**Kick-off: water-cooled spindle motor for CNC routers**

Builders of small routers that cut wood, plastics and aluminium sheet want a water-cooled spindle motor that drops into their present machines. We plan 5,000 a year at a works cost of 180 euros or less.

**It must fit**
- The Z-slide clamp: 80 mm bore, h7 barrel, at least 150 mm of plain length. The whole unit must slide through the clamp from either end.
- Inverters without feedback: three phases, 220 V, up to 400 Hz, 10 A continuous.
- Cables with a four-pin plug for a 20 mm square-flange aviation socket.
- Pumps giving 1.5 l/min through 8 x 5 mm hose. The circuit must hold 3 bar.
- ER20 collets and M25 x 1.5 nuts to ISO 15488, shanks up to 13 mm, tightened to 35 N m with hand spanners.

**It must do**
- Rated 2.2 kW at 24,000 rpm: 0.88 N m continuous at the shaft, at 20,000 rpm or more under load.
- Carry 200 N sideways, 150 N inward and 170 N outward at the nose.
- Run-out in the collet taper of 0.01 mm or less.
- Run for hours in wood dust and metal chips, with no greasing by the user.
- Under 0.1 ohm from the earth pin to any metal that can be touched.
- Let a repair shop change the bearings without disturbing the winding.

**Limits**
- 6 kg, and 330 mm overall with collet nut and hose connections.

**Shop and suppliers**
We have presses, lathes, milling, gear cutting, grinding, a winding room, laser cutting, balancing and a paint line. Regular suppliers do castings, forgings, mouldings, extrusions, springs, sintered parts, heat treatment and plating.

# The design

## What the inverter and the cutter ask

Two poles at 400 Hz give a field at 24,000 rpm. The rated 2.2 kW at that speed is 2,200 / 2,513 rad/s = 0.88 N m. I allow 10% slip, so under load the shaft turns at 21,600 rpm and gives 0.88 x 2,262 rad/s = 2 kW.

The 200 N side load acts at the shaft's end, 58.3 mm ahead of the middle of the front bearings. The rear bearing is 173.5 mm further back. The rear reaction is 200 x 58.3 / 173.5 = 67 N, and the front carries 267 N.

I allow 400 W of losses, still to be tested. At 1.5 l/min the water warms by 400 / (0.025 x 4,186) = 3.8 K.

## Four choices that set the layout

| Question | Chosen | Rejected, and why |
|---|---|---|
| Motor | Cage induction | Permanent magnets: they need a retaining band at this speed, start uncertainly without feedback, and strain the 180 euro aim |
| Water path | Eight open channels under a sleeve | Eight drilled 5 mm holes: 15,700 mm² of wetted wall over 125 mm, against 23,300 mm² of channel floor, plus cross-drillings and plugs |
| Jacket metal | Aluminium | Steel: about 263 cm³ of jacket would add 1.35 kg, giving 6.6 kg against the limit of 6 |
| Bearing setting | Front pair fixed, rear sprung | Both ends fixed: a shaft 30 K hotter than the body grows 155 x 11.5e-6 x 30 = 0.05 mm between the seats and slackens the preload |

## Fitting a motor inside 80 mm

From the outside in, each side needs 2 mm of sleeve, 5 mm of water and 4 mm of jacket wall. That leaves 58 mm for the stator. Its bore is 32 mm, its length 90 mm, and the rotor runs with a 0.3 mm gap.

Eighteen slots with 19 conductors each give 57 turns a phase. At 127 V a phase the flux is 127 / (4.44 x 400 x 57 x 0.96) = 1.31 mWb. Half of it passes through a yoke at least 5.6 mm deep, at about 1.3 T.

Each conductor is two 0.63 mm wires. At an estimated 8 A that is 8 / 0.623 = 12.8 A/mm², which needs running water; the winding's temperature is still to be worked out and tested.

The rotor has 16 bars, skewed by one stator slot. The cage's end rings carry 5 mm collars that are cut into for balancing.

## Bearings that pass over the collet thread

The front bearings go on from the nose, over an M25 thread, so 25 mm is the smallest bore that fits. Two 7005C in tandem share the inward thrust. The speed factor is 36 x 24,000 = 864,000 mm/min. I take sealed, greased precision bearings with steel balls, since ceramic balls would cost more; the maker must confirm the speed rating.

Ten springs push the rear 7002 outer ring backwards with 32 N each. That pulls the shaft back against the front pair with 320 N. A 170 N pull leaves 150 N, and a 150 N push raises the thrust to 470 N. The 0.05 mm of shaft growth costs about 5 N, at 9.7 N/mm for each spring.

The highest plain bending stress in the shaft is at the front of the 18 mm rotor seat: 67 N x 134.5 mm / 573 mm³ = 16 MPa.

## Keeping dust out of a greased bearing

The locknut's hub turns inside the retainer with 0.3 mm a side. Its 46 mm rim covers the joint from 0.5 mm ahead and throws dust outwards. Behind this the bearings have their own seals.

## Water in and out at the same end

Crossings join the channels alternately at front and rear. With an even number, water enters and leaves at the rear, clear of the clamp. Two O-rings close the jacket: 2 mm cord in a 1.5 mm space, 25% squeeze. At the cap, 1.5 mm cord sits in 1.15 mm recesses, 23%. A pin lets the cap go on one way only, so the ports always meet.

The fittings reach 39.75 mm from the axis, so they also pass through the clamp.

## An earth path through anodised parts

Anodising insulates, so the jacket's bores, end faces and collar are masked. The earth wire ends on the rear seat. Shrink fits and bare faces carry the earth to the jacket, front housing and sleeve. Serrated washers under dry screws bond the cap and socket. The hose fittings sit on nylon rings, so their threads in the cap must be kept bare too.

The shaft turns on greased bearings, which may not keep it and the collet nut under 0.1 ohm. So a 4 mm silver graphite brush rubs on the end of the shaft bolt, which is faced bare after blackening. On the axis the brush's rim runs at only 2 x 2,513 / 1,000 = 5 m/s. Its bronze leaf sits under a lid screw. Bent back 2 mm at about 0.96 N/mm, it presses with 1.9 N, and 1 mm of wear still leaves 1 N.

## Materials and processes at 5,000 a year

| Piece | Material | Process and what it asks |
|---|---|---|
| Water jacket | Aluminium 6061-T6 | Turned from extruded tube, milled; bores and front face in one holding |
| Sleeve | Stainless 304 | Turned from tube, honed; a lead-in for the O-rings; ground on the built body |
| Stator and rotor cores | M270-35A, 0.35 mm | Stamped, interlocked, ground; no web too thin to punch |
| Rotor cage | Aluminium A380 | Die-cast through the core; draft on the rings |
| Winding | Enamelled copper | Wound, inserted, varnished |
| Slot liners, wedges | Polyester film | Cut and folded; rounded slot corners |
| Shaft | 42CrMo4 | Turned, hardened, ground; wheel reliefs |
| Front housing | Stainless 420 | Turned; bearing bore, spigot and flange face ground true |
| Rear seat | C45, zinc plated | Turned; bearing bore ground in the built body |
| Spacers, thrust washer | C45 | Turned and ground; parallel faces |
| Locknut | 42CrMo4 | Turned, blackened; thread and clamping face in one chucking |
| Retainer, shaft bolt | C45 | Turned, blackened; thread run-outs |
| Bearing lid | DC01 | Laser-cut; one thickness |
| Rear cap | Aluminium 6061-T6 | Turned from bar, drilled; flat sealing faces |
| Preload springs | Spring steel | Coiled, closed ends |
| Dust cap | TPE | Injection moulded; draft |

Bearings, collet, collet nut, socket, hose fittings, seals, pin, earth brush, lock washers and screws are bought.

## Order of assembly

1. Wind and varnish the stator. Heat the jacket, then drop in the stator and rear seat with the leads threaded through.
2. When it is cold, fit the O-rings and slide the sleeve on in epoxy, pressing it onto the collar. Grind the barrel and the rear bearing bore.
3. Cast the cage, shrink the rotor on the shaft and balance it.
4. Add the front bearings, spacers, front housing, retainer and locknut. Slide this unit in from the front and screw it down.
5. Fit springs, washer, rear bearing, bolt, lid, earth brush and earth wire.
6. Fit the cap, solder and screw down the socket, then add fittings and collet. Test.

## Check against the brief

- **Works cost, 180 euros:** not costed; parts and shop hours must be priced before release. The cage motor and the steel balls serve this aim; the earth brush adds to the bill, as a flow switch would.
- **Clamp:** met. The barrel is 80 mm h7 with 174.2 mm plain, against 150; flange and cap are 79.9 mm, and the fittings lie within 79.5 mm.
- **Inverter, 10 A:** to be tested; I estimate 8 A.
- **Cable socket:** met, by the bought part, a four-pin 20 mm square-flange socket.
- **Hose and 3 bar:** the fittings suit the hose. Sleeve stress is 0.3 x 38 / 2 = 5.7 MPa. Flow and tightness are to be tested.
- **ER20, 13 mm shanks, 35 N m:** met on size. The cone follows the standard, the bore behind it is 14 mm, and the shaft has 21 mm spanner flats. Tightening is to be tested.
- **0.88 N m at 20,000 rpm:** to be tested. At 10% slip the shaft gives 2 kW, not the rated 2.2 kW; the brief allows this, as it asks for the torque at 20,000 rpm or more.
- **Nose loads:** met for preload, with 150 N left under the pull, and for shaft stress: tripled for the shrink fit's edge, 16 MPa becomes 48, against about 500 MPa in reversed bending for hardened 42CrMo4. Bearing life is to be worked out from the maker's ratings and tested.
- **Run-out, 0.01 mm:** to be tested. Grinding the rear bore in the built body serves it.
- **Dust, no greasing:** sealed for life; endurance is to be tested.
- **Earth, 0.1 ohm:** to be tested on every unit, at the collet nut too. The brush earths the shaft and collet nut, which greased bearings alone may not do; its life is to be tested.
- **Bearing change:** met. With the socket unsoldered and cap, lid, bolt and housing screws off, two jacking screws push out the front unit, and the winding stays put.
- **Mass:** met, 5.25 kg against 6.
- **Length:** met, 300.5 mm against 330.

These are the weak spots; the stopped pump, the clogging and the brush dust stay open:

- A pull above 320 N moves the shaft forward until the thrust washer lands, after 0.2 mm.
- A380 conducts less well than pure aluminium, which costs slip.
- The spindle has no flow or temperature sensor, so a stopped pump can burn the winding. The socket has no free pin, so a flow switch for 8 x 5 mm hose must come in the box; it isn't in the model yet. The builder would fit it in the return hose and wire it to the inverter's external-trip input. It should trip below 1 l/min, where the water warms by 5.7 K. A builder who leaves it out has no such protection, so the buyer must be asked whether a loose switch will do.
- The 4 mm fitting bore can clog, so a strainer ahead of the inlet must be specified.
- The sleeve is bonded, so the jacket O-rings cannot readily be changed.
- The earth brush sheds dust that conducts. It is shed ahead of the lid, and the soldered cups are sleeved. But the rear bearing lies there too, and its seals run clear of the inner ring, so some dust may reach the grease. A collar on the bolt's head, wide enough to cover that gap, must be drawn and tried.

design.py (build123d, millimetres) builds the pieces and their assembly, and ends with product, the parts list, where each made piece names the folder of its shop programs. Its other words: bodies: what moves as one, the first standing still; joins: how the copies of a body hold; joints: a tree, each at 0 in the pose drawn; after: joints that move first; stops: copies that meet at the end of a range; order: each copy with the way it comes from, and how far; show: about six seconds of the product at work; stands: false if it is held, hung or bolted down; mounted: what a wall, door or bench holds; comes_out: pulls right out; along: threaded on before the wire is fixed; part_of: the larger machine; in_place: wound, tied or threaded where it sits; yearly: how many are made in a year; spec: the ratings, loads, sizes and flows of such a product; harnesses: wires and cables with their ends, holds and runs, cut to length; tolerances: datums, sizes and fits that matter, by piece. Part 1 of 2:

FILE: design.py
"""Water-cooled router spindle, 80 x 213, 2.2 kW at 24000 rpm, ER20."""
from math import cos, radians, sin, tan

from build123d import *


# Pieces lie about z, which points to the rear. Turned outlines are (diameter, z). Names in _AT are measured from the flange's face.
BODY_D, FLANGE_L, BARREL_L, CAP_L = 80, 10, 175, 28  # h7 barrel for an 80 spindle clamp
END_D = BODY_D - 0.1  # flange and cap stay clear of the clamp
BOSS_D, BOSS_L = 59, 16
CAP_AT = FLANGE_L + BARREL_L
END_AT = CAP_AT + CAP_L
EDGE, SEAM = 0.5, 0.3  # chamfers and small set-backs
STATOR_FIT, SEAT_FIT, COLLAR_FIT, ROTOR_FIT, K5 = 0.08, 0.06, 0.04, 0.022, 0.005  # interference on the diameter
SLEEVE_PLAY, SLIP, H5 = 0.12, 0.01, 0.005  # play on the diameter; the stator's fit and the anodising take 0.08 of the sleeve's
SEAT_BAND, SLEEVE_BAND = [0, 0.017], [-0.03, 0]  # limits of the seat in the jacket's H7 bore, and of the sleeve on its h8 collar
SET_BACK = 0.1  # the sleeve ends short of the clamped faces
ROLL, SHAFT_ROLL, NUT_ROLL = 117, 20, 270  # how body, shaft and collet nut lie about the axis

# Bearings as bore, outside, width, ball, number of balls
FRONT_BEARING = (25, 47, 12, 6.4, 15)
REAR_BEARING = (15, 32, 9, 4.8, 12)  # 7002AC, set against them by the springs
FRONT_ID, FRONT_OD, FRONT_W = FRONT_BEARING[:3]
REAR_ID, REAR_OD, REAR_W = REAR_BEARING[:3]
FRONT_AT, REAR_AT, SPACER_L = -9, 174, 4
SHOULDER_AT = FRONT_AT + 2 * FRONT_W + SPACER_L
INNER_ABUT, OUTER_ABUT = 30, 42  # abutment diameters of the 7005C

# ER20 collet, seat and nut to ISO 15488
ER_D, ER_ANGLE, ER_NOSE_ANGLE, ER_THREAD, ER_PITCH = 20, 8, 30, 25, 1.5
COLLET_D, COLLET_L, COLLET_FACE, COLLET_BORE, COLLET_GAUGE = 21, 31.5, 16, 6, 11.2
COLLET_GROOVE_D, COLLET_GROOVE_Z, COLLET_GROOVE_W = 17.4, 4.8, 2.8
SLITS, SLIT_W, SLIT_R, SLIT_RUN_OUT = 8, 0.5, 20, 12  # slits from each end, running out in an arc at the other
NUT_AT, NUT_D, NUT_L, NUT_AF, NUT_HEX_L, NUT_FACE, NUT_BEVEL, NUT_BLEND = -64.5, 34, 20.5, 30, 11.5, 27, 2, 2
LIP_Z, LIP_W, LIP_D, LIP_OFFSET, LIP_ANGLE = 5.4, 1.1, 20.6, 0.8, 169  # leaves the collet room to close by 1
CHAMBER_D, CHAMBER_W = 22.8, 1.1
DIMPLE_D, DIMPLE_DEPTH, DIMPLE_Z, DIMPLE_ANGLES = 3.5, 0.4, 16, (-42, -18, 30)

# Shaft
NOSE_AT = NUT_AT + COLLET_GAUGE
NECK_D, NECK_AT, FLATS_AF, FLATS_L = 23, -32, 21, 9.5
TOOL_ROOM_D, TOOL_ROOM_L = 14, 42
STEP_D, STEP_AT, ROTOR_BORE, TAIL_D = 21, 31, 18, 17.6
TAIL_AT = REAR_AT + REAR_W - EDGE
THREAD_RELIEF, WHEEL_RELIEF = 2.65, 1.3  # groove widths
BOLT_D, BOLT_PITCH, BOLT_L, BOLT_AF, BOLT_HEAD = 8, 1.25, 12, 17, 5  # left-hand thread
BOLT_NECK, BOLT_RELIEF, BOLT_HOLE_L, CENTRE_D = 6.3, 2, 18, 9.5

# Nose
LOCKNUT_AT, LOCKNUT_D, LOCKNUT_FACE, LOCKNUT_RIM = -21.5, 46, 38, 4
LOCKNUT_HUB = 32
LOCKNUT_L = FRONT_AT - LOCKNUT_AT
FLATS_AT = (NECK_AT + LOCKNUT_AT) / 2
PIN_D, PIN_DEPTH, PIN_CIRCLE, PIN_ANGLES = 3.2, 2.5, 33, (90, 270)  # for a spanner with pins of 3
TRIM_D, TRIM_DEPTH, TRIM_CIRCLE, TRIM_ANGLES = 2, 1.5, 34, (70, 110, 250, 290)  # drawn alike; each is drilled as deep as the running spindle's trim balance asks
RETAINER_D, RETAINER_L, RETAINER_LIP = 50, 8, 48.5
RETAINER_PINS, LABYRINTH = 40, 0.6
SPIGOT_D, SPIGOT_L = 60, 13
FRONT_CIRCLE, FRONT_SINK = 69, 4.5  # four M4 screws and two M4 jacking holes
SCREW_ANGLES, JACK_ANGLES = (45, 135, 225, 315), (0, 180)
M3_CLEAR, M4_CLEAR, M4_HEAD, M4_WASHER = 3.4, 4.5, 7.5, 8.5
FINE_PITCH, FINE_RELIEF = 1, 1.6  # threads of retainer and fittings

# Water jacket
JACKET_D, JACKET_TAP, COLLAR_D, COLLAR_L = 76, 15, 78.4, 6  # the dry collar stops, grips and earths the sleeve
MOUTH_D, MOUTH_L = 77.6, 3  # the sleeve's 15 degree lead-in for the O-rings
SEAL_Z, SEAL_W, SEAL_ROOT, SEAL_CORD = 19, 2.65, 73, 2  # rings of 71, drawn stretched onto the root
CHANNELS, CHANNEL_R, CHANNEL_FLOOR, CHANNEL_Z, CROSSING_W = 8, 20, 33, 25, 20
PORT_CIRCLE, PORT_ANGLES = 64, (-22.5, 22.5)
PORT_D, PORT_L, PORT_SEAL_D, PORT_SEAL_DEPTH = 4.5, 34, 8, 1.15
KEY_D, KEY_L, KEY_DEPTH, KEY_ANGLE = 3, 10, 6, 180  # a spring pin lets the cap go on one way only
WINDING_ROOM = 54

# Two-pole cage motor
CORE_AT, CORE_L, STATOR_D, STATOR_BORE, AIR_GAP = 44, 90, 58, 32, 0.3
SLOTS, TOOTH_W, SLOT_TOP, SLOT_FLOOR, SLOT_MOUTH, SLOT_R = 18, 1.9, 16.7, 23.3, 1.8, 1
LINER_T, LINER_CUFF, WEDGE_LAP, WEDGE_R = 0.25, 2.5, 2.5, 0.5  # the wedge is a channel of film that laps inside the liner
COIL_ID, COIL_OD, COIL_L, COIL_GAP = 35, 50, 15, 3  # end turns
BARS, BAR_H, BAR_W, BAR_CIRCLE, SKEW = 16, 4.2, 3.1, 26, 360 / SLOTS  # skewed by one stator slot
RING_ID, RING_OD, RING_L, RING_DRAFT = 21.6, 31, 7, 1.5
BALANCE_L = 5  # a collar cast on each end ring is cut into to balance the rotor in two planes
ROTOR_D = STATOR_BORE - 2 * AIR_GAP

# Rear bearing seat
SEAT_D, SEAT_L, SEAT_BOSS, SEAT_HOLE, PILOT_D = 50, 25, 4, 19, 52  # the boss rests on the jacket and centres the cap
SEAT_AT, LID_AT = CAP_AT - SEAT_L, CAP_AT + SEAT_BOSS
WASHER_OD, WASHER_ID, WASHER_RIM, WASHER_L, FLOAT = 31.8, 21, 27, 2, 0.2  # the washer is ground to leave the float
SPRINGS, SPRING_CIRCLE, SPRING_D, SPRING_WIRE, SPRING_L, POCKET_D = 10, 26, 4, 0.7, 8.7, 4.3  # 320 N together
SPRING_AT, SPRING_ANGLES = REAR_AT - WASHER_L - SPRING_L, range(0, 360, 360 // SPRINGS)
LID_D, LID_T, LID_CIRCLE, LID_ANGLES, LID_TAP = 48, 1.5, 39, (0, 120, 240), 9
BRUSH_D, BRUSH_HOLE, LEAF_W, LEAF_T, LEAF_LIFT = 4, 6, 6, 0.3, 1  # the lift is the brush's room to wear
LEAD_D, LEAD_R, EARTH_ANGLE, LUG_T = 5, 20.5, 60, 0.8
M3_SERRATED, M4_SERRATED = (3.2, 6, 0.4), (4.3, 8, 0.5)  # DIN 6798 A as bore, outside, thickness

# Rear cap, socket and hose fittings
CAVITY_D, CAVITY_L, CAP_CIRCLE, CAP_SINK, SOCKET_HOLE = 50, 22, 68, 8, 21
SOCKET_SQUARE, SOCKET_CORNER, SOCKET_T, SOCKET_SCREWS = 30, 4, 3.5, 22
SOCKET_D, SOCKET_L, INSERT_D, INSERT_BACK = 24, 17, 20, 5
CONTACT_D, CONTACT_CIRCLE, CONTACT_BACK, CONTACT_L = 2.5, 10, 9, 24
DUST_D, DUST_L, DUST_RIM_D, DUST_RIM_L, DUST_TOP = 26, 13.5, 29, 2, 1.5
DUST_BORE = SOCKET_D - 0.5  # stretches over the socket
STUD_D, STUD_L, STUD_NECK, FITTING_BORE = 8, 12, 6.7, 4  # M8x1
NIPPLE_D, NIPPLE_L, BEAD_D, BEAD_Z = 5.2, 6.5, 6.2, 18.5  # for hose 8 x 5
FITTING_AF, FITTING_D, FITTING_HEX_L, FITTING_THREAD, FITTING_L, GASKET_T = 14, 15.5, 4, 10, 15, 1
HOSE_NUT_Z, HOSE_NUT_L, HOSE_NUT_TIP, HOSE_NUT_HEX_L = 11, 11, 11, 3.5
HOSE_HOLE, HOSE_ROOM, HOSE_NUT_DEPTH = 8.2, 9, 7
SOCKET_AT = END_AT + GASKET_T
CUPS_AT = SOCKET_AT - CONTACT_BACK


def spread(length, angle):
    """How much a cone's diameter changes over a length."""
    return 2 * length * tan(radians(angle))


def ring_of(circle, angles, z=0):
    return [(circle / 2 * cos(radians(a)), circle / 2 * sin(radians(a)), z) for a in angles]


def plain(d, z0, z1, edge=0):
    """A cylinder's outline, chamfered at both ends; a negative edge suits a bore."""
    if not edge:
        return [(d, z0), (d, z1)]
    return [(d - 2 * edge, z0), (d, z0 + abs(edge)), (d, z1 - abs(edge)), (d - 2 * edge, z1)]


def half_section(outside, inside):
    with BuildSketch(Plane.XZ) as sketch:
        Polygon(*[(d / 2, z) for d, z in outside + inside[::-1]], align=None)
    return sketch.sketch


def groove(d0, d1, z, width):
    """Cuts the ring between two diameters from the piece being built."""
    revolve(half_section(plain(d1, z, z + width), plain(d0, z, z + width)), Axis.Z, mode=Mode.SUBTRACT)


def holes(places, d, depth):
    """Cuts holes in the piece being built: toward the rear, or toward the front if depth is negative."""
    with Locations(*places):
        Cylinder(d / 2, abs(depth), align=(Align.CENTER, Align.CENTER, Align.MIN if depth > 0 else Align.MAX), mode=Mode.SUBTRACT)


SLEEVE_L, COLLAR_Z = BARREL_L - 2 * SET_BACK, BARREL_L - COLLAR_L
MOUTH_Z = COLLAR_Z - SET_BACK
SLEEVE_OUT = plain(BODY_D, 0, SLEEVE_L, SEAM)
SLEEVE_IN = [(JACKET_D + 2 * SEAM, 0), *plain(JACKET_D, SEAM, MOUTH_Z - MOUTH_L), (MOUTH_D, MOUTH_Z), *plain(COLLAR_D, MOUTH_Z, SLEEVE_L)]


def make_sleeve():
    with BuildPart() as sleeve:
        revolve(half_section(SLEEVE_OUT, SLEEVE_IN), Axis.Z)
    return sleeve.part


CORE_Z, SEAT_Z = CORE_AT - FLANGE_L, SEAT_AT - FLANGE_L
JACKET_LAND = [(JACKET_D - 1.2, 0)] + plain(JACKET_D - SLEEVE_PLAY, 1, COLLAR_Z)
JACKET_COLLAR = [(COLLAR_D - SEAM, COLLAR_Z), *plain(COLLAR_D + COLLAR_FIT, COLLAR_Z + EDGE, BARREL_L - SEAM), (COLLAR_D - EDGE, BARREL_L)]
JACKET_FRONT = [(SPIGOT_D + 1, 0), (SPIGOT_D, EDGE), (SPIGOT_D, CORE_Z - 4), (STATOR_D, CORE_Z - 1), (STATOR_D, CORE_Z + CORE_L), (WINDING_ROOM, CORE_Z + CORE_L)]
JACKET_REAR = [(WINDING_ROOM, SEAT_Z), (SEAT_D, SEAT_Z), (SEAT_D, BARREL_L - SEAM), (SEAT_D + 2 * SEAM, BARREL_L)]
SEAL_PLACES = (SEAL_Z, BARREL_L - SEAL_Z)
CHANNEL_ANGLES = [PORT_ANGLES[1] + n * 360 / CHANNELS for n in range(CHANNELS)]
CHANNEL_CENTRE, CROSSING_Z = CHANNEL_FLOOR + CHANNEL_R, (CHANNEL_Z, BARREL_L - CHANNEL_Z - CROSSING_W)


def make_jacket():
    """The water runs to and fro through the channels, which crossings join at front and rear in turn."""
    with BuildPart() as jacket:
        revolve(half_section(JACKET_LAND + JACKET_COLLAR, JACKET_FRONT + JACKET_REAR), Axis.Z)
        for z in SEAL_PLACES:
            groove(SEAL_ROOT, BODY_D, z - SEAL_W / 2, SEAL_W)
        holes(ring_of(2 * CHANNEL_CENTRE, CHANNEL_ANGLES, CHANNEL_Z), 2 * CHANNEL_R, BARREL_L - 2 * CHANNEL_Z)
        for n, angle in enumerate(CHANNEL_ANGLES[:-1]):
            with BuildSketch(Plane.XY.offset(CROSSING_Z[n % 2])):
                with BuildLine(mode=Mode.PRIVATE):
                    path = CenterArc((0, 0), CHANNEL_CENTRE, angle, 360 / CHANNELS)
                SlotArc(path, 2 * CHANNEL_R)
            extrude(amount=CROSSING_W, dir=(0, 0, 1), mode=Mode.SUBTRACT)
        holes(ring_of(PORT_CIRCLE, PORT_ANGLES, BARREL_L), PORT_D, -PORT_L)
        holes(ring_of(PORT_CIRCLE, PORT_ANGLES, BARREL_L), PORT_SEAL_D, -PORT_SEAL_DEPTH)
        holes(ring_of(CAP_CIRCLE, [KEY_ANGLE], BARREL_L), KEY_D, -KEY_DEPTH)
        holes(ring_of(FRONT_CIRCLE, SCREW_ANGLES), 4, JACKET_TAP)
        holes(ring_of(CAP_CIRCLE, SCREW_ANGLES, BARREL_L), 4, -JACKET_TAP)
    return jacket.part


SPIGOT_AT = FLANGE_L + SPIGOT_L
HOUSING_FRONT = [(BOSS_D - 2 * EDGE, -BOSS_L), (BOSS_D, EDGE - BOSS_L), (BOSS_D, 0), (END_D - 2, 0), (END_D, 1)]
HOUSING_REAR = [(END_D, FLANGE_L - SEAM), (END_D - 2 * SEAM, FLANGE_L), (SPIGOT_D - SLIP, FLANGE_L), (SPIGOT_D - SLIP, SPIGOT_AT - 1), (SPIGOT_D - 1, SPIGOT_AT)]
HOUSING_THREAD = plain(RETAINER_D, -BOSS_L, FRONT_AT + EDGE)  # M50x1
HOUSING_SEAT = [(FRONT_OD + 0.6, FRONT_AT + EDGE), *plain(FRONT_OD + H5, FRONT_AT + EDGE + 1, SHOULDER_AT), *plain(OUTER_ABUT, SHOULDER_AT, SPIGOT_AT)]  # lead-in, H5 seat
HOUSING_RELIEFS = [(RETAINER_D + 0.4, FRONT_AT + EDGE - 2, 2), (FRONT_OD + 0.6, SHOULDER_AT - 2, 2)]
SPIGOT_RELIEF = SPIGOT_D - 0.6


def make_front_housing():
    with BuildPart() as housing:
        revolve(half_section(HOUSING_FRONT + HOUSING_REAR, HOUSING_THREAD + HOUSING_SEAT), Axis.Z)
        for relief in HOUSING_RELIEFS:
            groove(OUTER_ABUT, *relief)
        groove(SPIGOT_RELIEF, BODY_D, FLANGE_L, WHEEL_RELIEF)
        holes(ring_of(FRONT_CIRCLE, SCREW_ANGLES), M4_CLEAR, FLANGE_L)
        holes(ring_of(FRONT_CIRCLE, SCREW_ANGLES), M4_HEAD, FRONT_SINK)
        holes(ring_of(FRONT_CIRCLE, JACK_ANGLES), 4, FLANGE_L)
    return housing.part


RETAINER_OUT = [(RETAINER_LIP - 1, 0), (RETAINER_LIP, EDGE), (RETAINER_LIP, 1), (RETAINER_D, 1.8), (RETAINER_D, RETAINER_L - 0.8), (RETAINER_LIP, RETAINER_L)]
RETAINER_IN = plain(LOCKNUT_HUB + LABYRINTH, 0, RETAINER_L - 1) + plain(OUTER_ABUT, RETAINER_L - 1, RETAINER_L)


def make_retainer():
    with BuildPart() as retainer:
        revolve(half_section(RETAINER_OUT, RETAINER_IN), Axis.Z)
        holes(ring_of(RETAINER_PINS, PIN_ANGLES), PIN_D, PIN_DEPTH)
    return retainer.part


LOCKNUT_OUT = [(LOCKNUT_FACE, 0), (LOCKNUT_D, LOCKNUT_RIM - 1), (LOCKNUT_D, LOCKNUT_RIM), (LOCKNUT_HUB, LOCKNUT_RIM), (LOCKNUT_HUB, LOCKNUT_L - EDGE), (LOCKNUT_HUB - 1, LOCKNUT_L)]


def make_locknut():
    with BuildPart() as locknut:
        revolve(half_section(LOCKNUT_OUT, plain(ER_THREAD, 0, LOCKNUT_L)), Axis.Z)
        holes(ring_of(PIN_CIRCLE, PIN_ANGLES), PIN_D, PIN_DEPTH)
        holes(ring_of(TRIM_CIRCLE, TRIM_ANGLES), TRIM_D, TRIM_DEPTH)
    return locknut.part


INNER_SPACER = plain(INNER_ABUT, 0, SPACER_L), plain(FRONT_ID + 0.1, 0, SPACER_L)
OUTER_SPACER = plain(FRONT_OD - 0.1, 0, SPACER_L), plain(OUTER_ABUT, 0, SPACER_L)
THRUST_WASHER = plain(WASHER_OD, 0, WASHER_L), plain(WASHER_ID, 0, WASHER_L - EDGE) + plain(WASHER_RIM, WASHER_L - EDGE, WASHER_L)


def make_inner_spacer():
    with BuildPart() as spacer:
        revolve(half_section(*INNER_SPACER), Axis.Z)
    return spacer.part


def make_outer_spacer():
    with BuildPart() as spacer:
        revolve(half_section(*OUTER_SPACER), Axis.Z)
    return spacer.part


def make_thrust_washer():
    with BuildPart() as washer:
        revolve(half_section(*THRUST_WASHER), Axis.Z)
    return washer.part


JOURNAL_AT = FRONT_AT + SEAM
SHAFT_NOSE = plain(ER_THREAD, NOSE_AT, NECK_AT, 1) + plain(ER_THREAD, LOCKNUT_AT, JOURNAL_AT - THREAD_RELIEF, 1) + [(NECK_D, JOURNAL_AT)]  # one helix: the locknut bridges the neck as it goes on
SHAFT_JOURNAL = [(FRONT_ID - 0.5, JOURNAL_AT)] + plain(FRONT_ID + K5, JOURNAL_AT + 1, SHOULDER_AT)  # lead-in, k5 seat of the 7005C pair
SHAFT_MIDDLE = plain(INNER_ABUT, SHOULDER_AT, STEP_AT - 4) + plain(STEP_D, STEP_AT, CORE_AT)
SHAFT_ROTOR_SEAT = plain(ROTOR_BORE + ROTOR_FIT, CORE_AT, CORE_AT + CORE_L)
SHAFT_TAIL = plain(TAIL_D, CORE_AT + CORE_L + 1, REAR_AT)
SHAFT_REAR_JOURNAL = plain(REAR_ID + K5, REAR_AT, TAIL_AT - EDGE) + [(REAR_ID - 2 * EDGE, TAIL_AT)]  # k5 seat of the 7002AC
SHAFT_RELIEFS = [(FRONT_ID - 0.4, SHOULDER_AT - WHEEL_RELIEF), (REAR_ID - 0.4, REAR_AT)]
COLLET_SEAT = [(ER_D, NOSE_AT), (TOOL_ROOM_D, NOSE_AT + (ER_D - TOOL_ROOM_D) / spread(1, ER_ANGLE))]


def make_shaft():
    outside = SHAFT_NOSE + SHAFT_JOURNAL + SHAFT_MIDDLE + SHAFT_ROTOR_SEAT + SHAFT_TAIL + SHAFT_REAR_JOURNAL
    tool_room = [(TOOL_ROOM_D, NOSE_AT + TOOL_ROOM_L), (0, NOSE_AT + TOOL_ROOM_L + TOOL_ROOM_D / spread(1, 70))]
    bolt_hole = [(0, TAIL_AT - BOLT_HOLE_L), (BOLT_D, TAIL_AT - BOLT_HOLE_L), (BOLT_D, TAIL_AT - (CENTRE_D - BOLT_D) / spread(1, 30)), (CENTRE_D, TAIL_AT)]
    with BuildPart() as shaft:
        revolve(half_section(outside, COLLET_SEAT + tool_room + bolt_hole), Axis.Z)
        for d, z in SHAFT_RELIEFS:
            groove(d, INNER_ABUT, z, WHEEL_RELIEF)
        with Locations((0, 0, FLATS_AT)), PolarLocations(FLATS_AF / 2, 2):
            Box(NECK_D, NECK_D, FLATS_L, align=(Align.MIN, Align.CENTER, Align.CENTER), mode=Mode.SUBTRACT)
    return shaft.part


def collet_cone(z):
    return ER_D + spread(COLLET_GAUGE - z, ER_ANGLE), z


def collet_nose(d):
    return d, (d - COLLET_FACE) / spread(1, ER_NOSE_ANGLE)


COLLET_OUT = [collet_nose(COLLET_FACE), collet_nose(COLLET_D), (COLLET_D, COLLET_GROOVE_Z), collet_cone(COLLET_GROOVE_Z + COLLET_GROOVE_W), collet_cone(COLLET_L)]
SLIT_CENTRE = COLLET_BORE / 2 - EDGE + SLIT_R
SLIT_SPANS = [(-SLIT_R, COLLET_L - SLIT_RUN_OUT), (COLLET_L + SLIT_R, SLIT_RUN_OUT)]


def make_collet():
    with BuildPart() as collet:
        revolve(half_section(COLLET_OUT, plain(COLLET_BORE, 0, COLLET_L)), Axis.Z)
        groove(COLLET_GROOVE_D, NUT_D, COLLET_GROOVE_Z, COLLET_GROOVE_W)
        for n in range(2 * SLITS):
            start, end = SLIT_SPANS[n % 2]
            with BuildSketch(Plane.XZ.rotated((0, 0, n * 180 / SLITS))):
                SlotCenterPoint((SLIT_CENTRE, (start + end) / 2), (SLIT_CENTRE, end), 2 * SLIT_R)
            extrude(amount=SLIT_W / 2, both=True, mode=Mode.SUBTRACT)
    return collet.part


NUT_OUT = [(NUT_FACE, 0), (NUT_D, NUT_BEVEL), (NUT_D, NUT_L - EDGE), (NUT_D - 2 * EDGE, NUT_L)]
NUT_SEAT = [(COLLET_FACE, 0), (COLLET_FACE + spread(LIP_Z - CHAMBER_W, ER_NOSE_ANGLE), LIP_Z - CHAMBER_W)] + plain(CHAMBER_D, LIP_Z - CHAMBER_W, LIP_Z)
DIMPLE = [(0, 0), (DIMPLE_D / 2, 0), (DIMPLE_D / 2, DIMPLE_DEPTH), (0, DIMPLE_DEPTH + DIMPLE_D / spread(1, 59))]


def make_collet_nut():
    with BuildPart() as nut:
        revolve(half_section(NUT_OUT, NUT_SEAT + plain(COLLET_FACE, LIP_Z, LIP_Z + LIP_W) + plain(ER_THREAD, LIP_Z + LIP_W, NUT_L)), Axis.Z)
        holes(ring_of(2 * LIP_OFFSET, [LIP_ANGLE], LIP_Z), LIP_D, LIP_W)  # the off-centre lip draws the collet out
        for angle in range(0, 360, 60):
            with BuildSketch(Plane.XZ.rotated((0, 0, angle))):
                with Locations((NUT_AF / 2, NUT_HEX_L)):
                    RectangleRounded(NUT_L, NUT_L, NUT_BLEND, align=(Align.MIN, Align.MAX))
            extrude(amount=NUT_D / 2, both=True, mode=Mode.SUBTRACT)
        for angle in DIMPLE_ANGLES:  # drilled to balance the lip
            plane = Plane(Rot(Z=angle) * Pos(NUT_D / 2, 0, DIMPLE_Z) * Rot(Z=90))
            with BuildSketch(plane):
                Polygon(*DIMPLE, align=None)
            revolve(axis=Axis(plane.origin, plane.y_dir), mode=Mode.SUBTRACT)
    return nut.part


def slot_half_width(x, inset=0):
    """Half a stator slot's width at x from the axis; the teeth have parallel sides."""
    half = radians(180 / SLOTS)
    return x * tan(half) - (TOOTH_W / 2 + inset) / cos(half)


def slot_section(top, inset=0):
    floor = SLOT_FLOOR - inset
    near, far = slot_half_width(top, inset), slot_half_width(floor, inset)
    with BuildSketch() as slot:
        Polygon((top, -near), (floor, -far), (floor, far), (top, near), align=None)
        fillet(slot.vertices().group_by(Axis.X)[-1], SLOT_R - inset)
    return slot.sketch


def make_stator_core(stock=0):
    slot = slot_section(SLOT_TOP)
    with BuildPart() as core:
        with BuildSketch():
            Circle((STATOR_D + STATOR_FIT + stock) / 2)
            Circle((STATOR_BORE - stock) / 2, mode=Mode.SUBTRACT)
            with PolarLocations(0, SLOTS):
                add(slot, mode=Mode.SUBTRACT)
            with PolarLocations(SLOT_TOP, SLOTS):
                Rectangle(2 * SLOT_MOUTH, SLOT_MOUTH, mode=Mode.SUBTRACT)
        extrude(amount=CORE_L)
    return core.part


LINER_L = CORE_L + 2 * LINER_CUFF


def make_slot_liner():
    outer, inner = slot_section(SLOT_TOP), slot_section(SLOT_TOP, LINER_T)
    with BuildPart() as liner:
        with BuildSketch():
            add(outer)
            add(inner, mode=Mode.SUBTRACT)
        extrude(amount=LINER_L)
    return liner.part


def wedge_section():
    outside, inside = ([(x, slot_half_width(x, LINER_T + t)) for x in (SLOT_TOP + t, SLOT_TOP + WEDGE_LAP)] for t in (0, LINER_T))
    leg = outside + inside[::-1]
    with BuildSketch() as section:
        Polygon(*[(x, -y) for x, y in leg], *leg[::-1], align=None)
        fillet(section.vertices().group_by(Axis.X)[1], WEDGE_R - LINER_T)
        fillet(section.vertices().group_by(Axis.X)[0], WEDGE_R)
    return section.sketch


def make_slot_wedge():
    with BuildPart() as wedge:
        extrude(wedge_section(), LINER_L, (0, 0, 1))
    return wedge.part


def make_winding():
    """Three phases in star, 19 conductors of 2 x 0.63 a slot, drawn as the room that they fill with their phase paper and lacing."""
    slot, wedge = slot_section(SLOT_TOP + LINER_T, LINER_T), wedge_section()
    bundle = (slot - wedge).faces().sort_by(SortBy.AREA)[-1]
    with BuildPart() as winding:
        with BuildSketch(Plane.XZ):
            with Locations(*[((COIL_ID + COIL_OD) / 4, z) for z in (-COIL_GAP - COIL_L / 2, CORE_L + COIL_GAP + COIL_L / 2)]):
                RectangleRounded((COIL_OD - COIL_ID) / 2, COIL_L, 2)
        revolve(axis=Axis.Z)
        with BuildSketch(Plane.XY.offset(CORE_L / 2)):
            with PolarLocations(0, SLOTS):
                add(bundle)
        extrude(amount=CORE_L / 2 + 2 * COIL_GAP, both=True)
    return winding.part


def skewed_bar():
    with BuildSketch() as section:
        with Locations((BAR_CIRCLE / 2, 0)):
            SlotOverall(BAR_H, BAR_W)
    return Solid.extrude_linear_with_rotation(section.face(), (0, 0, 0), (0, 0, CORE_L), SKEW)


def make_rotor_core(stock=0):
    bar = skewed_bar()
    with BuildPart() as core:
        revolve(half_section(plain(ROTOR_D + stock, 0, CORE_L), plain(ROTOR_BORE - stock, 0, CORE_L)), Axis.Z)
        with PolarLocations(0, BARS):
            add(bar, mode=Mode.SUBTRACT)
    return core.part


RING_H = RING_L + BALANCE_L
RING_TAPER = spread(RING_H, RING_DRAFT)
END_RINGS = [([(RING_OD, root), (RING_OD - RING_TAPER, tip)], [(RING_ID, root), (RING_ID + 2 * RING_TAPER, tip)]) for root, tip in ((0, -RING_H), (CORE_L, CORE_L + RING_H))]


def make_rotor_cage():
    bar = skewed_bar()
    with BuildPart() as cage:
        for ring in END_RINGS:
            revolve(half_section(*ring), Axis.Z)
        with PolarLocations(0, BARS):
            add(bar)
    return cage.part


SEAT_TOP, SEAT_FLOOR, SEAT_RELIEF = SEAT_L + SEAT_BOSS, REAR_AT - WASHER_L - FLOAT - SEAT_AT, SEAT_D - 0.4
SEAT_OUT = [(SEAT_D - 0.6, 0), *plain(SEAT_D + SEAT_FIT, 1, SEAT_L), *plain(PILOT_D - 0.2, SEAT_L, SEAT_TOP - EDGE), (PILOT_D - 0.8, SEAT_TOP)]
SEAT_IN = plain(SEAT_HOLE, 0, SEAT_FLOOR) + plain(REAR_OD + SLIP, SEAT_FLOOR, SEAT_TOP - EDGE) + [(REAR_OD + 1, SEAT_TOP)]


def make_rear_seat():
    with BuildPart() as seat:
        revolve(half_section(SEAT_OUT, SEAT_IN), Axis.Z)
        groove(SEAT_RELIEF, BODY_D, SEAT_L - WHEEL_RELIEF, WHEEL_RELIEF)
        holes(ring_of(SPRING_CIRCLE, SPRING_ANGLES, SPRING_AT - SEAT_AT), POCKET_D, SPRING_L)
        holes(ring_of(LID_CIRCLE, (*LID_ANGLES, EARTH_ANGLE), SEAT_TOP), 3, -LID_TAP)
        holes([(-LEAD_R, 0, 0)], LEAD_D, SEAT_TOP)
    return seat.part


def make_preload_spring():
    with BuildPart() as spring:
        revolve(half_section(plain(SPRING_D, 0, SPRING_L), plain(SPRING_D - 2 * SPRING_WIRE, 0, SPRING_L)), Axis.Z)
    return spring.part


BOLT_OUT = [(BOLT_NECK, -BOLT_L), (BOLT_D, 1 - BOLT_L), (BOLT_D, 0), (BOLT_AF, 0), (BOLT_AF + 3, EDGE), (BOLT_AF + 3, BOLT_HEAD - 1), (BOLT_AF - 0.5, BOLT_HEAD)]


def make_shaft_bolt():
    with BuildPart() as bolt:
        with BuildSketch():
            RegularPolygon(BOLT_AF / 2, 6, major_radius=False)
        extrude(amount=BOLT_L, both=True)
        revolve(half_section(BOLT_OUT, plain(0, -BOLT_L, BOLT_HEAD)), Axis.Z, mode=Mode.INTERSECT)
        groove(BOLT_NECK, BOLT_AF, -BOLT_RELIEF, BOLT_RELIEF)
    return bolt.part


def make_bearing_lid():
    with BuildPart() as lid:
        with BuildSketch():
            Circle(LID_D / 2)
            SlotCenterPoint((-LID_D / 2, 0), (-LEAD_R, 0), LEAD_D + 1, mode=Mode.SUBTRACT)
        extrude(amount=LID_T)
        holes(ring_of(LID_CIRCLE, (*LID_ANGLES, EARTH_ANGLE)), M3_CLEAR, LID_T)
        holes([(0, 0)], BRUSH_HOLE, LID_T)
    return lid.part


BRUSH_L = LID_AT + LID_T + LEAF_LIFT - (REAR_AT + REAR_W + BOLT_HEAD)


def make_earth_brush():
    """It earths the shaft through the bolt's end. The leaf is drawn as fitted; free, its tip lies 2 further forward."""
    reach, end = LID_CIRCLE / 2, LEAF_W / 2
    line = [(-reach - end, LEAF_LIFT), (end - reach, LEAF_LIFT), (-end - 1, 0), (end, 0)]
    with BuildPart() as brush:
        with BuildSketch(Plane.XZ):
            Polygon(*line, *[(x, z + LEAF_T) for x, z in line[::-1]], align=None)
        extrude(amount=LEAF_W / 2, both=True)
        with Locations((-reach, 0, LEAF_LIFT)):
            Cylinder(BRUSH_D / 2, BRUSH_L, align=(Align.CENTER, Align.CENTER, Align.MAX))
        holes([(0, 0)], M3_CLEAR, LEAF_T)
    return brush.part


CAP_OUT = [(END_D - 2 * SEAM, 0), (END_D, SEAM), (END_D, CAP_L - 1), (END_D - 2, CAP_L)]
CAP_PILOT = [(PILOT_D + 2 * SEAM, 0)] + plain(PILOT_D, SEAM, SEAT_BOSS + SEAM)
CAP_IN = CAP_PILOT + plain(CAVITY_D, SEAT_BOSS + SEAM, CAVITY_L) + [(SOCKET_HOLE + 1, CAVITY_L), (SOCKET_HOLE, CAVITY_L + EDGE), (SOCKET_HOLE, CAP_L)]
SOCKET_PLACES = [(x * SOCKET_SCREWS / 2, y * SOCKET_SCREWS / 2) for x, y in ((1, 1), (-1, 1), (-1, -1), (1, -1))]
PORT_TAP = STUD_L + 4


def make_rear_cap():
    with BuildPart() as cap:
        revolve(half_section(CAP_OUT, CAP_IN), Axis.Z)
        holes(ring_of(CAP_CIRCLE, SCREW_ANGLES), M4_CLEAR, CAP_L)
        holes(ring_of(CAP_CIRCLE, SCREW_ANGLES, CAP_L), M4_WASHER, -CAP_SINK)
        holes(ring_of(PORT_CIRCLE, PORT_ANGLES), PORT_D, CAP_L)
        holes(ring_of(CAP_CIRCLE, [KEY_ANGLE]), M3_CLEAR, KEY_DEPTH)
        holes(ring_of(PORT_CIRCLE, PORT_ANGLES, CAP_L), STUD_D, -PORT_TAP)
        holes(SOCKET_PLACES, 3, CAP_L)
    return cap.part


FITTING_STUD = [(STUD_NECK, -STUD_L), (STUD_D, 0.7 - STUD_L), (STUD_D, 0)] + plain(FITTING_D, 0, FITTING_HEX_L, 0.8)
FITTING_TAIL = plain(FITTING_THREAD, FITTING_HEX_L, FITTING_L - 0.7) + [(FITTING_THREAD - 1.4, FITTING_L)]
NIPPLE = plain(NIPPLE_D, FITTING_L, BEAD_Z - EDGE) + plain(BEAD_D, BEAD_Z - SEAM, BEAD_Z + SEAM) + [(NIPPLE_D - EDGE, FITTING_L + NIPPLE_L)]


def make_hose_fitting():
    with BuildPart() as fitting:
        with BuildSketch():
            RegularPolygon(FITTING_AF / 2, 6, major_radius=False)
        extrude(amount=FITTING_L + NIPPLE_L, both=True)
        revolve(half_section(FITTING_STUD + FITTING_TAIL + NIPPLE, plain(FITTING_BORE, -STUD_L, FITTING_L + NIPPLE_L)), Axis.Z, mode=Mode.INTERSECT)
        groove(STUD_NECK, FITTING_THREAD, -FINE_RELIEF, FINE_RELIEF)
    return fitting.part


HOSE_NUT_OUT = [(FITTING_AF - 0.5, 0), (FITTING_D, EDGE), (FITTING_D, HOSE_NUT_HEX_L), (HOSE_NUT_TIP, HOSE_NUT_L)]
HOSE_NUT_IN = plain(HOSE_ROOM, 0, HOSE_NUT_L - 3) + plain(HOSE_HOLE, HOSE_NUT_L - 1.5, HOSE_NUT_L - EDGE) + [(HOSE_ROOM, HOSE_NUT_L)]


def make_hose_nut():
    with BuildPart() as nut:
        with BuildSketch():
            RegularPolygon(FITTING_AF / 2, 6, major_radius=False)
        extrude(amount=HOSE_NUT_L)
        revolve(half_section(HOSE_NUT_OUT, HOSE_NUT_IN), Axis.Z, mode=Mode.INTERSECT)
        holes([(0, 0, 0)], FITTING_THREAD, HOSE_NUT_DEPTH)
    return nut.part


def make_dust_cap():
    depth, rim = DUST_L - DUST_TOP, DUST_L - DUST_RIM_L
    outside = [(DUST_D - spread(rim, 0.6), 0), (DUST_D, rim), (DUST_RIM_D - 1, rim), (DUST_RIM_D, rim + 1), (DUST_RIM_D - 1, DUST_L)]
    inside = [(SOCKET_D, 0), (DUST_BORE, 1), (DUST_BORE - spread(depth, 0.5), depth), (0, depth), (0, DUST_L)]
    with BuildPart() as cap:
        revolve(half_section(outside, inside), Axis.Z)
    return cap.part


def make_socket_shell():
    with BuildPart() as shell:
        with BuildSketch():
            RectangleRounded(SOCKET_SQUARE, SOCKET_SQUARE, SOCKET_CORNER)
        extrude(amount=SOCKET_T)
        with BuildSketch():
            Circle(SOCKET_D / 2)
        extrude(amount=SOCKET_L)
        holes([(0, 0)], INSERT_D, SOCKET_L)
        holes(SOCKET_PLACES, M3_CLEAR, SOCKET_T)
    return shell.part


def make_socket_gasket():
    with BuildPart() as gasket:
        with BuildSketch():
            RectangleRounded(SOCKET_SQUARE, SOCKET_SQUARE, SOCKET_CORNER)
            Circle(SOCKET_HOLE / 2, mode=Mode.SUBTRACT)
            with Locations(*SOCKET_PLACES):
                Circle(M3_CLEAR / 2, mode=Mode.SUBTRACT)
        extrude(amount=1.2 * GASKET_T)  # before it is squeezed
    return gasket.part


def make_socket_insert():
    with BuildPart() as insert:
        with BuildSketch():
            Circle(INSERT_D / 2)
        extrude(amount=INSERT_BACK, both=True)
        with BuildSketch(Plane.XY.offset(-CONTACT_BACK)):
            with PolarLocations(CONTACT_CIRCLE / 2, 4, 45):
                Circle(CONTACT_D / 2)
        extrude(amount=CONTACT_L)
    return insert.part


def make_outer_ring(bore, outside, width, ball, balls):
    """Its thick shoulder is at z = 0. It carries two seals that run clear of the inner ring."""
    mean = (bore + outside) / 2
    with BuildPart() as ring:
        revolve(half_section(plain(outside, 0, width, SEAM), plain(mean + 0.4 * ball, 0, width / 2) + plain(mean + 0.94 * ball, width / 2, width)), Axis.Z)
        with Locations((0, 0, width / 2)):
            Torus(mean / 2, 0.52 * ball, mode=Mode.SUBTRACT)
        for z in (SEAM, width - SEAM - 0.4):
            revolve(half_section(plain(mean + ball, z, z + 0.4), plain(mean - 0.5 * ball, z, z + 0.4)), Axis.Z)
    return ring.part


def make_inner_ring(bore, outside, width, ball, balls):
    """With balls and cage."""
    mean = (bore + outside) / 2
    with BuildPart() as ring:
        revolve(half_section(plain(mean - 0.6 * ball, 0, width), plain(bore, 0, width, -SEAM)), Axis.Z)
        revolve(half_section(plain(mean + 0.24 * ball, 1, width - 1), plain(mean - 0.24 * ball, 1, width - 1)), Axis.Z)
        with Locations((0, 0, width / 2)), PolarLocations(mean / 2, balls):
            Sphere(ball / 2)
    return ring.part


def make_o_ring(bore, cord):
    with BuildPart() as ring:
        Torus((bore + cord) / 2, cord / 2)
    return ring.part


def make_sealing_ring():
    with BuildPart() as ring:
        revolve(half_section(plain(12, 0, GASKET_T), plain(8.2, 0, GASKET_T)), Axis.Z)
    return ring.part


def make_serrated_washer(bore, outside, thickness):
    """Pressed flat. Its teeth bite through plating and anodising, and so carry the earth."""
    with BuildPart() as washer:
        with BuildSketch():
            Circle(outside / 2)
            Circle(bore / 2, mode=Mode.SUBTRACT)
            with PolarLocations(outside / 2, 10):
                Rectangle((outside - bore) / 2, SEAM, mode=Mode.SUBTRACT)
        extrude(amount=thickness)
    return washer.part


def make_key_pin():
    """ISO 8752."""
    with BuildPart() as pin:
        revolve(half_section(plain(KEY_D, 0, KEY_L, SEAM), plain(KEY_D - 1.2, 0, KEY_L)), Axis.Z, 345)
    return pin.part


def make_socket_screw(length):
    """ISO 4762 M4."""
    with BuildPart() as screw:
        revolve(half_section([(3.1, -length), (4, EDGE - length), (4, 0), (7, 0), (7, 3.6), (6.3, 4)], plain(0, -length, 4)), Axis.Z)
        with BuildSketch(Plane.XY.offset(4)):
            RegularPolygon(1.5, 6, major_radius=False)
        extrude(amount=-2.2, mode=Mode.SUBTRACT)
    return screw.part


def make_pan_screw(length):
    """ISO 7045 M3."""
    with BuildPart() as screw:
        revolve(half_section([(2.3, -length), (3, 0.4 - length), (3, 0), (5.6, 0), (5.6, 1.1), (4.8, 1.9), (3.2, 2.4)], plain(0, -length, 2.4)), Axis.Z)
        with BuildSketch(Plane.XY.offset(2.4)):
            Rectangle(3, 0.7)
            Rectangle(0.7, 3)
        extrude(amount=-1.4, mode=Mode.SUBTRACT)
    return screw.part


def at(station, roll=ROLL):
    """A place on the spindle's axis, which lies along x."""
    return Pos(station, 0, BODY_D / 2) * Rot(Y=90) * Rot(Z=roll)


def around(station, circle, angles):
    return [at(station) * Rot(Z=a) * Pos(circle / 2, 0) for a in angles]


def spot(station, radius, angle):
    return list(around(station, 2 * radius, [angle])[0].position)


def copies(name, count):
    return [f"{name}-{n + 1}" for n in range(count)]


def bands(*fits, **more):
    """Tolerances of a piece's round faces, each as diameter, z and band."""
    return {"features": [{"at": [d / 2, 0, z], "size": band} for d, z, band in fits], **more}

if __name__ == "__main__":
    flip = Rot(X=180)
    slot_angles = range(0, 360, 360 // SLOTS)
    front_places = [at(FRONT_AT + FRONT_W) * flip, at(SHOULDER_AT) * flip]
    fitting_places = [place * Rot(Z=30) for place in around(END_AT + GASKET_T, PORT_CIRCLE, PORT_ANGLES)]
    lid_places = around(LID_AT + LID_T, LID_CIRCLE, LID_ANGLES)
    earth_place = around(LID_AT + LID_T + LUG_T, LID_CIRCLE, [EARTH_ANGLE])[0]
    cap_places, socket_places = around(END_AT - CAP_SINK, CAP_CIRCLE, SCREW_ANGLES), [at(SOCKET_AT + SOCKET_T) * Pos(*place) for place in SOCKET_PLACES]
    front_outer, front_inner = make_outer_ring(*FRONT_BEARING), make_inner_ring(*FRONT_BEARING)
    liner, wedge, spring, pan_screw = make_slot_liner(), make_slot_wedge(), make_preload_spring(), make_pan_screw(8)
    assembly = Compound(children=[
        at(FLANGE_L) * make_jacket(),  # Water jacket-1
        at(FLANGE_L + SET_BACK) * make_sleeve(),  # Sleeve-1
        *[at(FLANGE_L + z) * make_o_ring(SEAL_ROOT, SEAL_CORD) for z in SEAL_PLACES],  # Jacket O-ring
        at(CORE_AT) * make_stator_core(),  # Stator core-1
        *[place * liner for place in around(CORE_AT - LINER_CUFF, 0, slot_angles)],  # Slot liner
        *[place * wedge for place in around(CORE_AT - LINER_CUFF, 0, slot_angles)],  # Slot wedge
        at(CORE_AT) * make_winding(),  # Winding-1
        at(0, SHAFT_ROLL) * make_shaft(),  # Shaft-1
        at(CORE_AT) * make_rotor_core(),  # Rotor core-1
        at(CORE_AT) * make_rotor_cage(),  # Rotor cage-1
        at(0) * make_front_housing(),  # Front housing-1
        *[place * front_outer for place in front_places],  # Front bearing outer ring
        *[place * front_inner for place in front_places],  # Front bearing inner ring
        at(FRONT_AT + FRONT_W) * make_inner_spacer(),  # Inner spacer-1
        at(FRONT_AT + FRONT_W) * make_outer_spacer(),  # Outer spacer-1
        at(FRONT_AT - RETAINER_L) * make_retainer(),  # Retainer-1
        at(LOCKNUT_AT, SHAFT_ROLL) * make_locknut(),  # Locknut-1
        *[place * flip * make_socket_screw(16) for place in around(FRONT_SINK, FRONT_CIRCLE, SCREW_ANGLES)],  # Housing screw
        at(NUT_AT, NUT_ROLL) * make_collet(),  # Collet-1
        at(NUT_AT, NUT_ROLL) * make_collet_nut(),  # Collet nut-1
        at(SEAT_AT) * make_rear_seat(),  # Rear seat-1
        *[place * spring for place in around(SPRING_AT, SPRING_CIRCLE, SPRING_ANGLES)],  # Preload spring
        at(REAR_AT - WASHER_L) * make_thrust_washer(),  # Thrust washer-1
        at(REAR_AT) * make_outer_ring(*REAR_BEARING),  # Rear bearing outer ring-1
        at(REAR_AT) * make_inner_ring(*REAR_BEARING),  # Rear bearing inner ring-1
        at(REAR_AT + REAR_W) * make_shaft_bolt(),  # Shaft bolt-1
        at(LID_AT) * make_bearing_lid(),  # Bearing lid-1
        lid_places[1] * make_earth_brush(),  # Earth brush-1
        *[place * Pos(Z=rise) * pan_screw for place, rise in zip(lid_places, (0, LEAF_T, 0))],  # Lid screw
        earth_place * make_serrated_washer(*M3_SERRATED),  # Earth washer-1
        earth_place * Pos(Z=M3_SERRATED[2]) * pan_screw,  # Earth screw-1
        *[place * make_o_ring(5, 1.5) for place in around(CAP_AT - PORT_SEAL_DEPTH / 2, PORT_CIRCLE, PORT_ANGLES)],  # Port O-ring
        around(CAP_AT - KEY_DEPTH, CAP_CIRCLE, [KEY_ANGLE])[0] * make_key_pin(),  # Key pin-1
        at(CAP_AT) * make_rear_cap(),  # Rear cap-1
        *[place * make_serrated_washer(*M4_SERRATED) for place in cap_places],  # Cap washer
        *[place * Pos(Z=M4_SERRATED[2]) * make_socket_screw(30) for place in cap_places],  # Cap screw
        at(END_AT) * make_socket_gasket(),  # Socket gasket-1
        at(SOCKET_AT) * make_socket_shell(),  # Socket shell-1
        at(SOCKET_AT) * make_socket_insert(),  # Socket insert-1
        *[place * make_serrated_washer(*M3_SERRATED) for place in socket_places],  # Socket washer
        *[place * Pos(Z=M3_SERRATED[2]) * make_pan_screw(10) for place in socket_places],  # Socket screw
        at(SOCKET_AT + SOCKET_L + DUST_TOP - DUST_L) * make_dust_cap(),  # Dust cap-1
        *[place * make_sealing_ring() for place in around(END_AT, PORT_CIRCLE, PORT_ANGLES)],  # Sealing ring
        *[place * make_hose_fitting() for place in fitting_places],  # Hose fitting
        *[place * Pos(Z=HOSE_NUT_Z) * Rot(Z=15) * make_hose_nut() for place in fitting_places],  # Hose nut
    ])

FRONT, REAR = [-1, 0, 0], [1, 0, 0]
BEARING_7005 = {"bought": "angular contact bearing 7005, 25 x 47 x 12, 15 deg, P4, matched DT pair, 2RZ seals, greased for life", "material": "bearing steel 100Cr6", "finish": "ground steel"}
BEARING_7002 = {**BEARING_7005, "bought": "angular contact bearing 7002, 15 x 32 x 9, 25 deg, P4, 2RZ seals, greased for life"}
SOCKET = "aviation connector, 20 mm square-flange panel socket, 4 pins, 500 V, 25 A"
FITTING = {"bought": "push-on hose fitting with union nut, M8x1, for PU hose 8 x 5", "material": "brass, nickel plated", "finish": "nickel"}
SERRATED = {"bought": "serrated lock washer M3, DIN 6798 A, 3.2 x 6 x 0.4", "material": "zinc steel", "finish": "zinc steel", "grams": 0.06}
LOCKED_SCREWS = {"Water jacket-1": copies("Housing screw", 4), "Rear seat-1": copies("Lid screw", 3)}  # cap and socket screws go in dry: they carry the earth

product = {
    "name": "Water-cooled CNC router spindle motor",
    "yearly": 5000,
    "pieces": {
        "Water jacket": {"folder": "jacket", "material": "aluminium 6061-T6", "finish": "anodised aluminium"},
        "Sleeve": {"folder": "sleeve", "material": "stainless steel 304", "finish": "stainless steel"},
        "Stator core": {"folder": "stator_core", "material": "electrical steel M270-35A", "finish": "steel"},
        "Slot liner": {"folder": "slot_liner", "material": "polyester film", "finish": "white plastic"},
        "Slot wedge": {"folder": "slot_wedge", "material": "polyester film", "finish": "white plastic"},
        "Winding": {"folder": "winding", "material": "copper winding", "finish": "copper"},
        "Shaft": {"folder": "shaft", "material": "alloy steel 42CrMo4", "finish": "ground steel", "threads": [
            {"male": True, "d": ER_THREAD, "pitch": ER_PITCH, "from": [0, 0, NOSE_AT], "to": [0, 0, NECK_AT]},
            {"male": True, "d": ER_THREAD, "pitch": ER_PITCH, "from": [0, 0, LOCKNUT_AT], "to": [0, 0, JOURNAL_AT - THREAD_RELIEF]},
            {"male": False, "d": BOLT_D, "pitch": BOLT_PITCH, "from": [0, 0, TAIL_AT], "to": [0, 0, TAIL_AT - BOLT_HOLE_L + 3]}]},  # left-hand
        "Rotor core": {"folder": "rotor_core", "material": "electrical steel M270-35A", "finish": "steel"},
        "Rotor cage": {"folder": "rotor_cage", "material": "aluminium A380", "finish": "aluminium"},
        "Front housing": {"folder": "front_housing", "material": "stainless steel 420", "finish": "stainless steel", "threads": [
            {"male": False, "d": RETAINER_D, "pitch": FINE_PITCH, "from": [0, 0, -BOSS_L], "to": [0, 0, FRONT_AT - 1.5]}]},
        "Inner spacer": {"folder": "inner_spacer", "material": "steel C45", "finish": "ground steel"},
        "Outer spacer": {"folder": "outer_spacer", "material": "steel C45", "finish": "ground steel"},
        "Retainer": {"folder": "retainer", "material": "steel C45", "finish": "blackened steel", "threads": [
            {"male": True, "d": RETAINER_D, "pitch": FINE_PITCH, "from": [0, 0, 1], "to": [0, 0, RETAINER_L]}]},
        "Locknut": {"folder": "locknut", "material": "alloy steel 42CrMo4", "finish": "blackened steel", "threads": [
            {"male": False, "d": ER_THREAD, "pitch": ER_PITCH, "from": [0, 0, 0], "to": [0, 0, LOCKNUT_L]}]},
        "Collet": {"bought": "collet ER20, 6 mm, ISO 15488 B", "material": "spring steel, hardened and ground", "finish": "ground steel", "grams": 44},
        "Collet nut": {"bought": "collet nut ER20 A, M25x1.5, ISO 15488, balanced", "material": "alloy steel, hardened", "finish": "blackened steel", "grams": 64, "threads": [
            {"male": False, "d": ER_THREAD, "pitch": ER_PITCH, "from": [0, 0, LIP_Z + LIP_W], "to": [0, 0, NUT_L]}]},
        "Rear seat": {"folder": "rear_seat", "material": "steel C45", "finish": "zinc steel"},
        "Preload spring": {"folder": "preload_spring", "material": "spring steel", "finish": "steel"},
        "Thrust washer": {"folder": "thrust_washer", "material": "steel C45", "finish": "ground steel"},
        "Shaft bolt": {"folder": "shaft_bolt", "material": "steel C45", "finish": "blackened steel", "threads": [
            {"male": True, "d": BOLT_D, "pitch": BOLT_PITCH, "from": [0, 0, -BOLT_RELIEF], "to": [0, 0, -BOLT_L]}]},  # left-hand
        "Bearing lid": {"folder": "bearing_lid", "material": "steel DC01", "finish": "zinc steel"},
        "Rear cap": {"folder": "rear_cap", "material": "aluminium 6061-T6", "finish": "anodised aluminium", "threads": [
            {"male": False, "d": STUD_D, "pitch": FINE_PITCH, "from": [x, y, z], "to": [x, y, z - STUD_L]} for x, y, z in ring_of(PORT_CIRCLE, PORT_ANGLES, CAP_L)]},
        "Hose fitting": {**FITTING, "grams": 15, "threads": [
            {"male": True, "d": STUD_D, "pitch": FINE_PITCH, "from": [0, 0, -FINE_RELIEF], "to": [0, 0, -STUD_L]},
            {"male": True, "d": FITTING_THREAD, "pitch": FINE_PITCH, "from": [0, 0, FITTING_HEX_L + FINE_RELIEF], "to": [0, 0, FITTING_L]}]},
        "Hose nut": {**FITTING, "grams": 7, "threads": [
            {"male": False, "d": FITTING_THREAD, "pitch": FINE_PITCH, "from": [0, 0, 0], "to": [0, 0, HOSE_NUT_DEPTH]}]},
        "Dust cap": {"folder": "dust_cap", "material": "TPE", "finish": "black plastic"},
        "Front bearing outer ring": {**BEARING_7005, "grams": 35},
        "Front bearing inner ring": {**BEARING_7005, "grams": 43},
        "Rear bearing outer ring": {**BEARING_7002, "grams": 14},
        "Rear bearing inner ring": {**BEARING_7002, "grams": 16},
        "Socket shell": {"bought": SOCKET, "material": "zinc alloy, nickel plated", "finish": "nickel", "grams": 28},  # its M24x1.5 thread for the cable plug is drawn plain
        "Socket insert": {"bought": SOCKET, "material": "PPS with brass contacts", "finish": "black plastic", "grams": 9},
        "Socket gasket": {"bought": "flange gasket 30 x 30 x 1.2 for a 20 mm panel socket", "material": "rubber NBR", "finish": "black rubber", "grams": 0.7},
        "Jacket O-ring": {"bought": "ORING 71x2", "material": "rubber NBR"},
        "Port O-ring": {"bought": "ORING 5x1.5", "material": "rubber NBR"},
        "Sealing ring": {"bought": "flat sealing ring 8.2 x 12 x 1, nylon, for M8", "material": "PA6", "finish": "white plastic", "grams": 0.07},
        "Earth brush": {"bought": "earth brush, silver graphite button 4 x 3.5 on a bronze leaf 6 x 0.3, hole for M3", "material": "bronze with silver graphite", "finish": "copper", "grams": 0.7},
        "Earth washer": SERRATED,
        "Socket washer": SERRATED,
        "Cap washer": {**SERRATED, "bought": "serrated lock washer M4, DIN 6798 A, 4.3 x 8 x 0.5", "grams": 0.13},
        "Key pin": {"bought": "spring pin 3 x 10, slotted", "material": "spring steel", "finish": "oiled spring steel", "grams": 0.33},
        "Housing screw": {"bought": "ISO4762 M4x16", "finish": "blackened steel"},
        "Cap screw": {"bought": "ISO4762 M4x30", "finish": "zinc steel"},
        "Lid screw": {"bought": "ISO7045 M3x8"},
        "Earth screw": {"bought": "ISO7045 M3x8"},
        "Socket screw": {"bought": "ISO7045 M3x10"},
    },
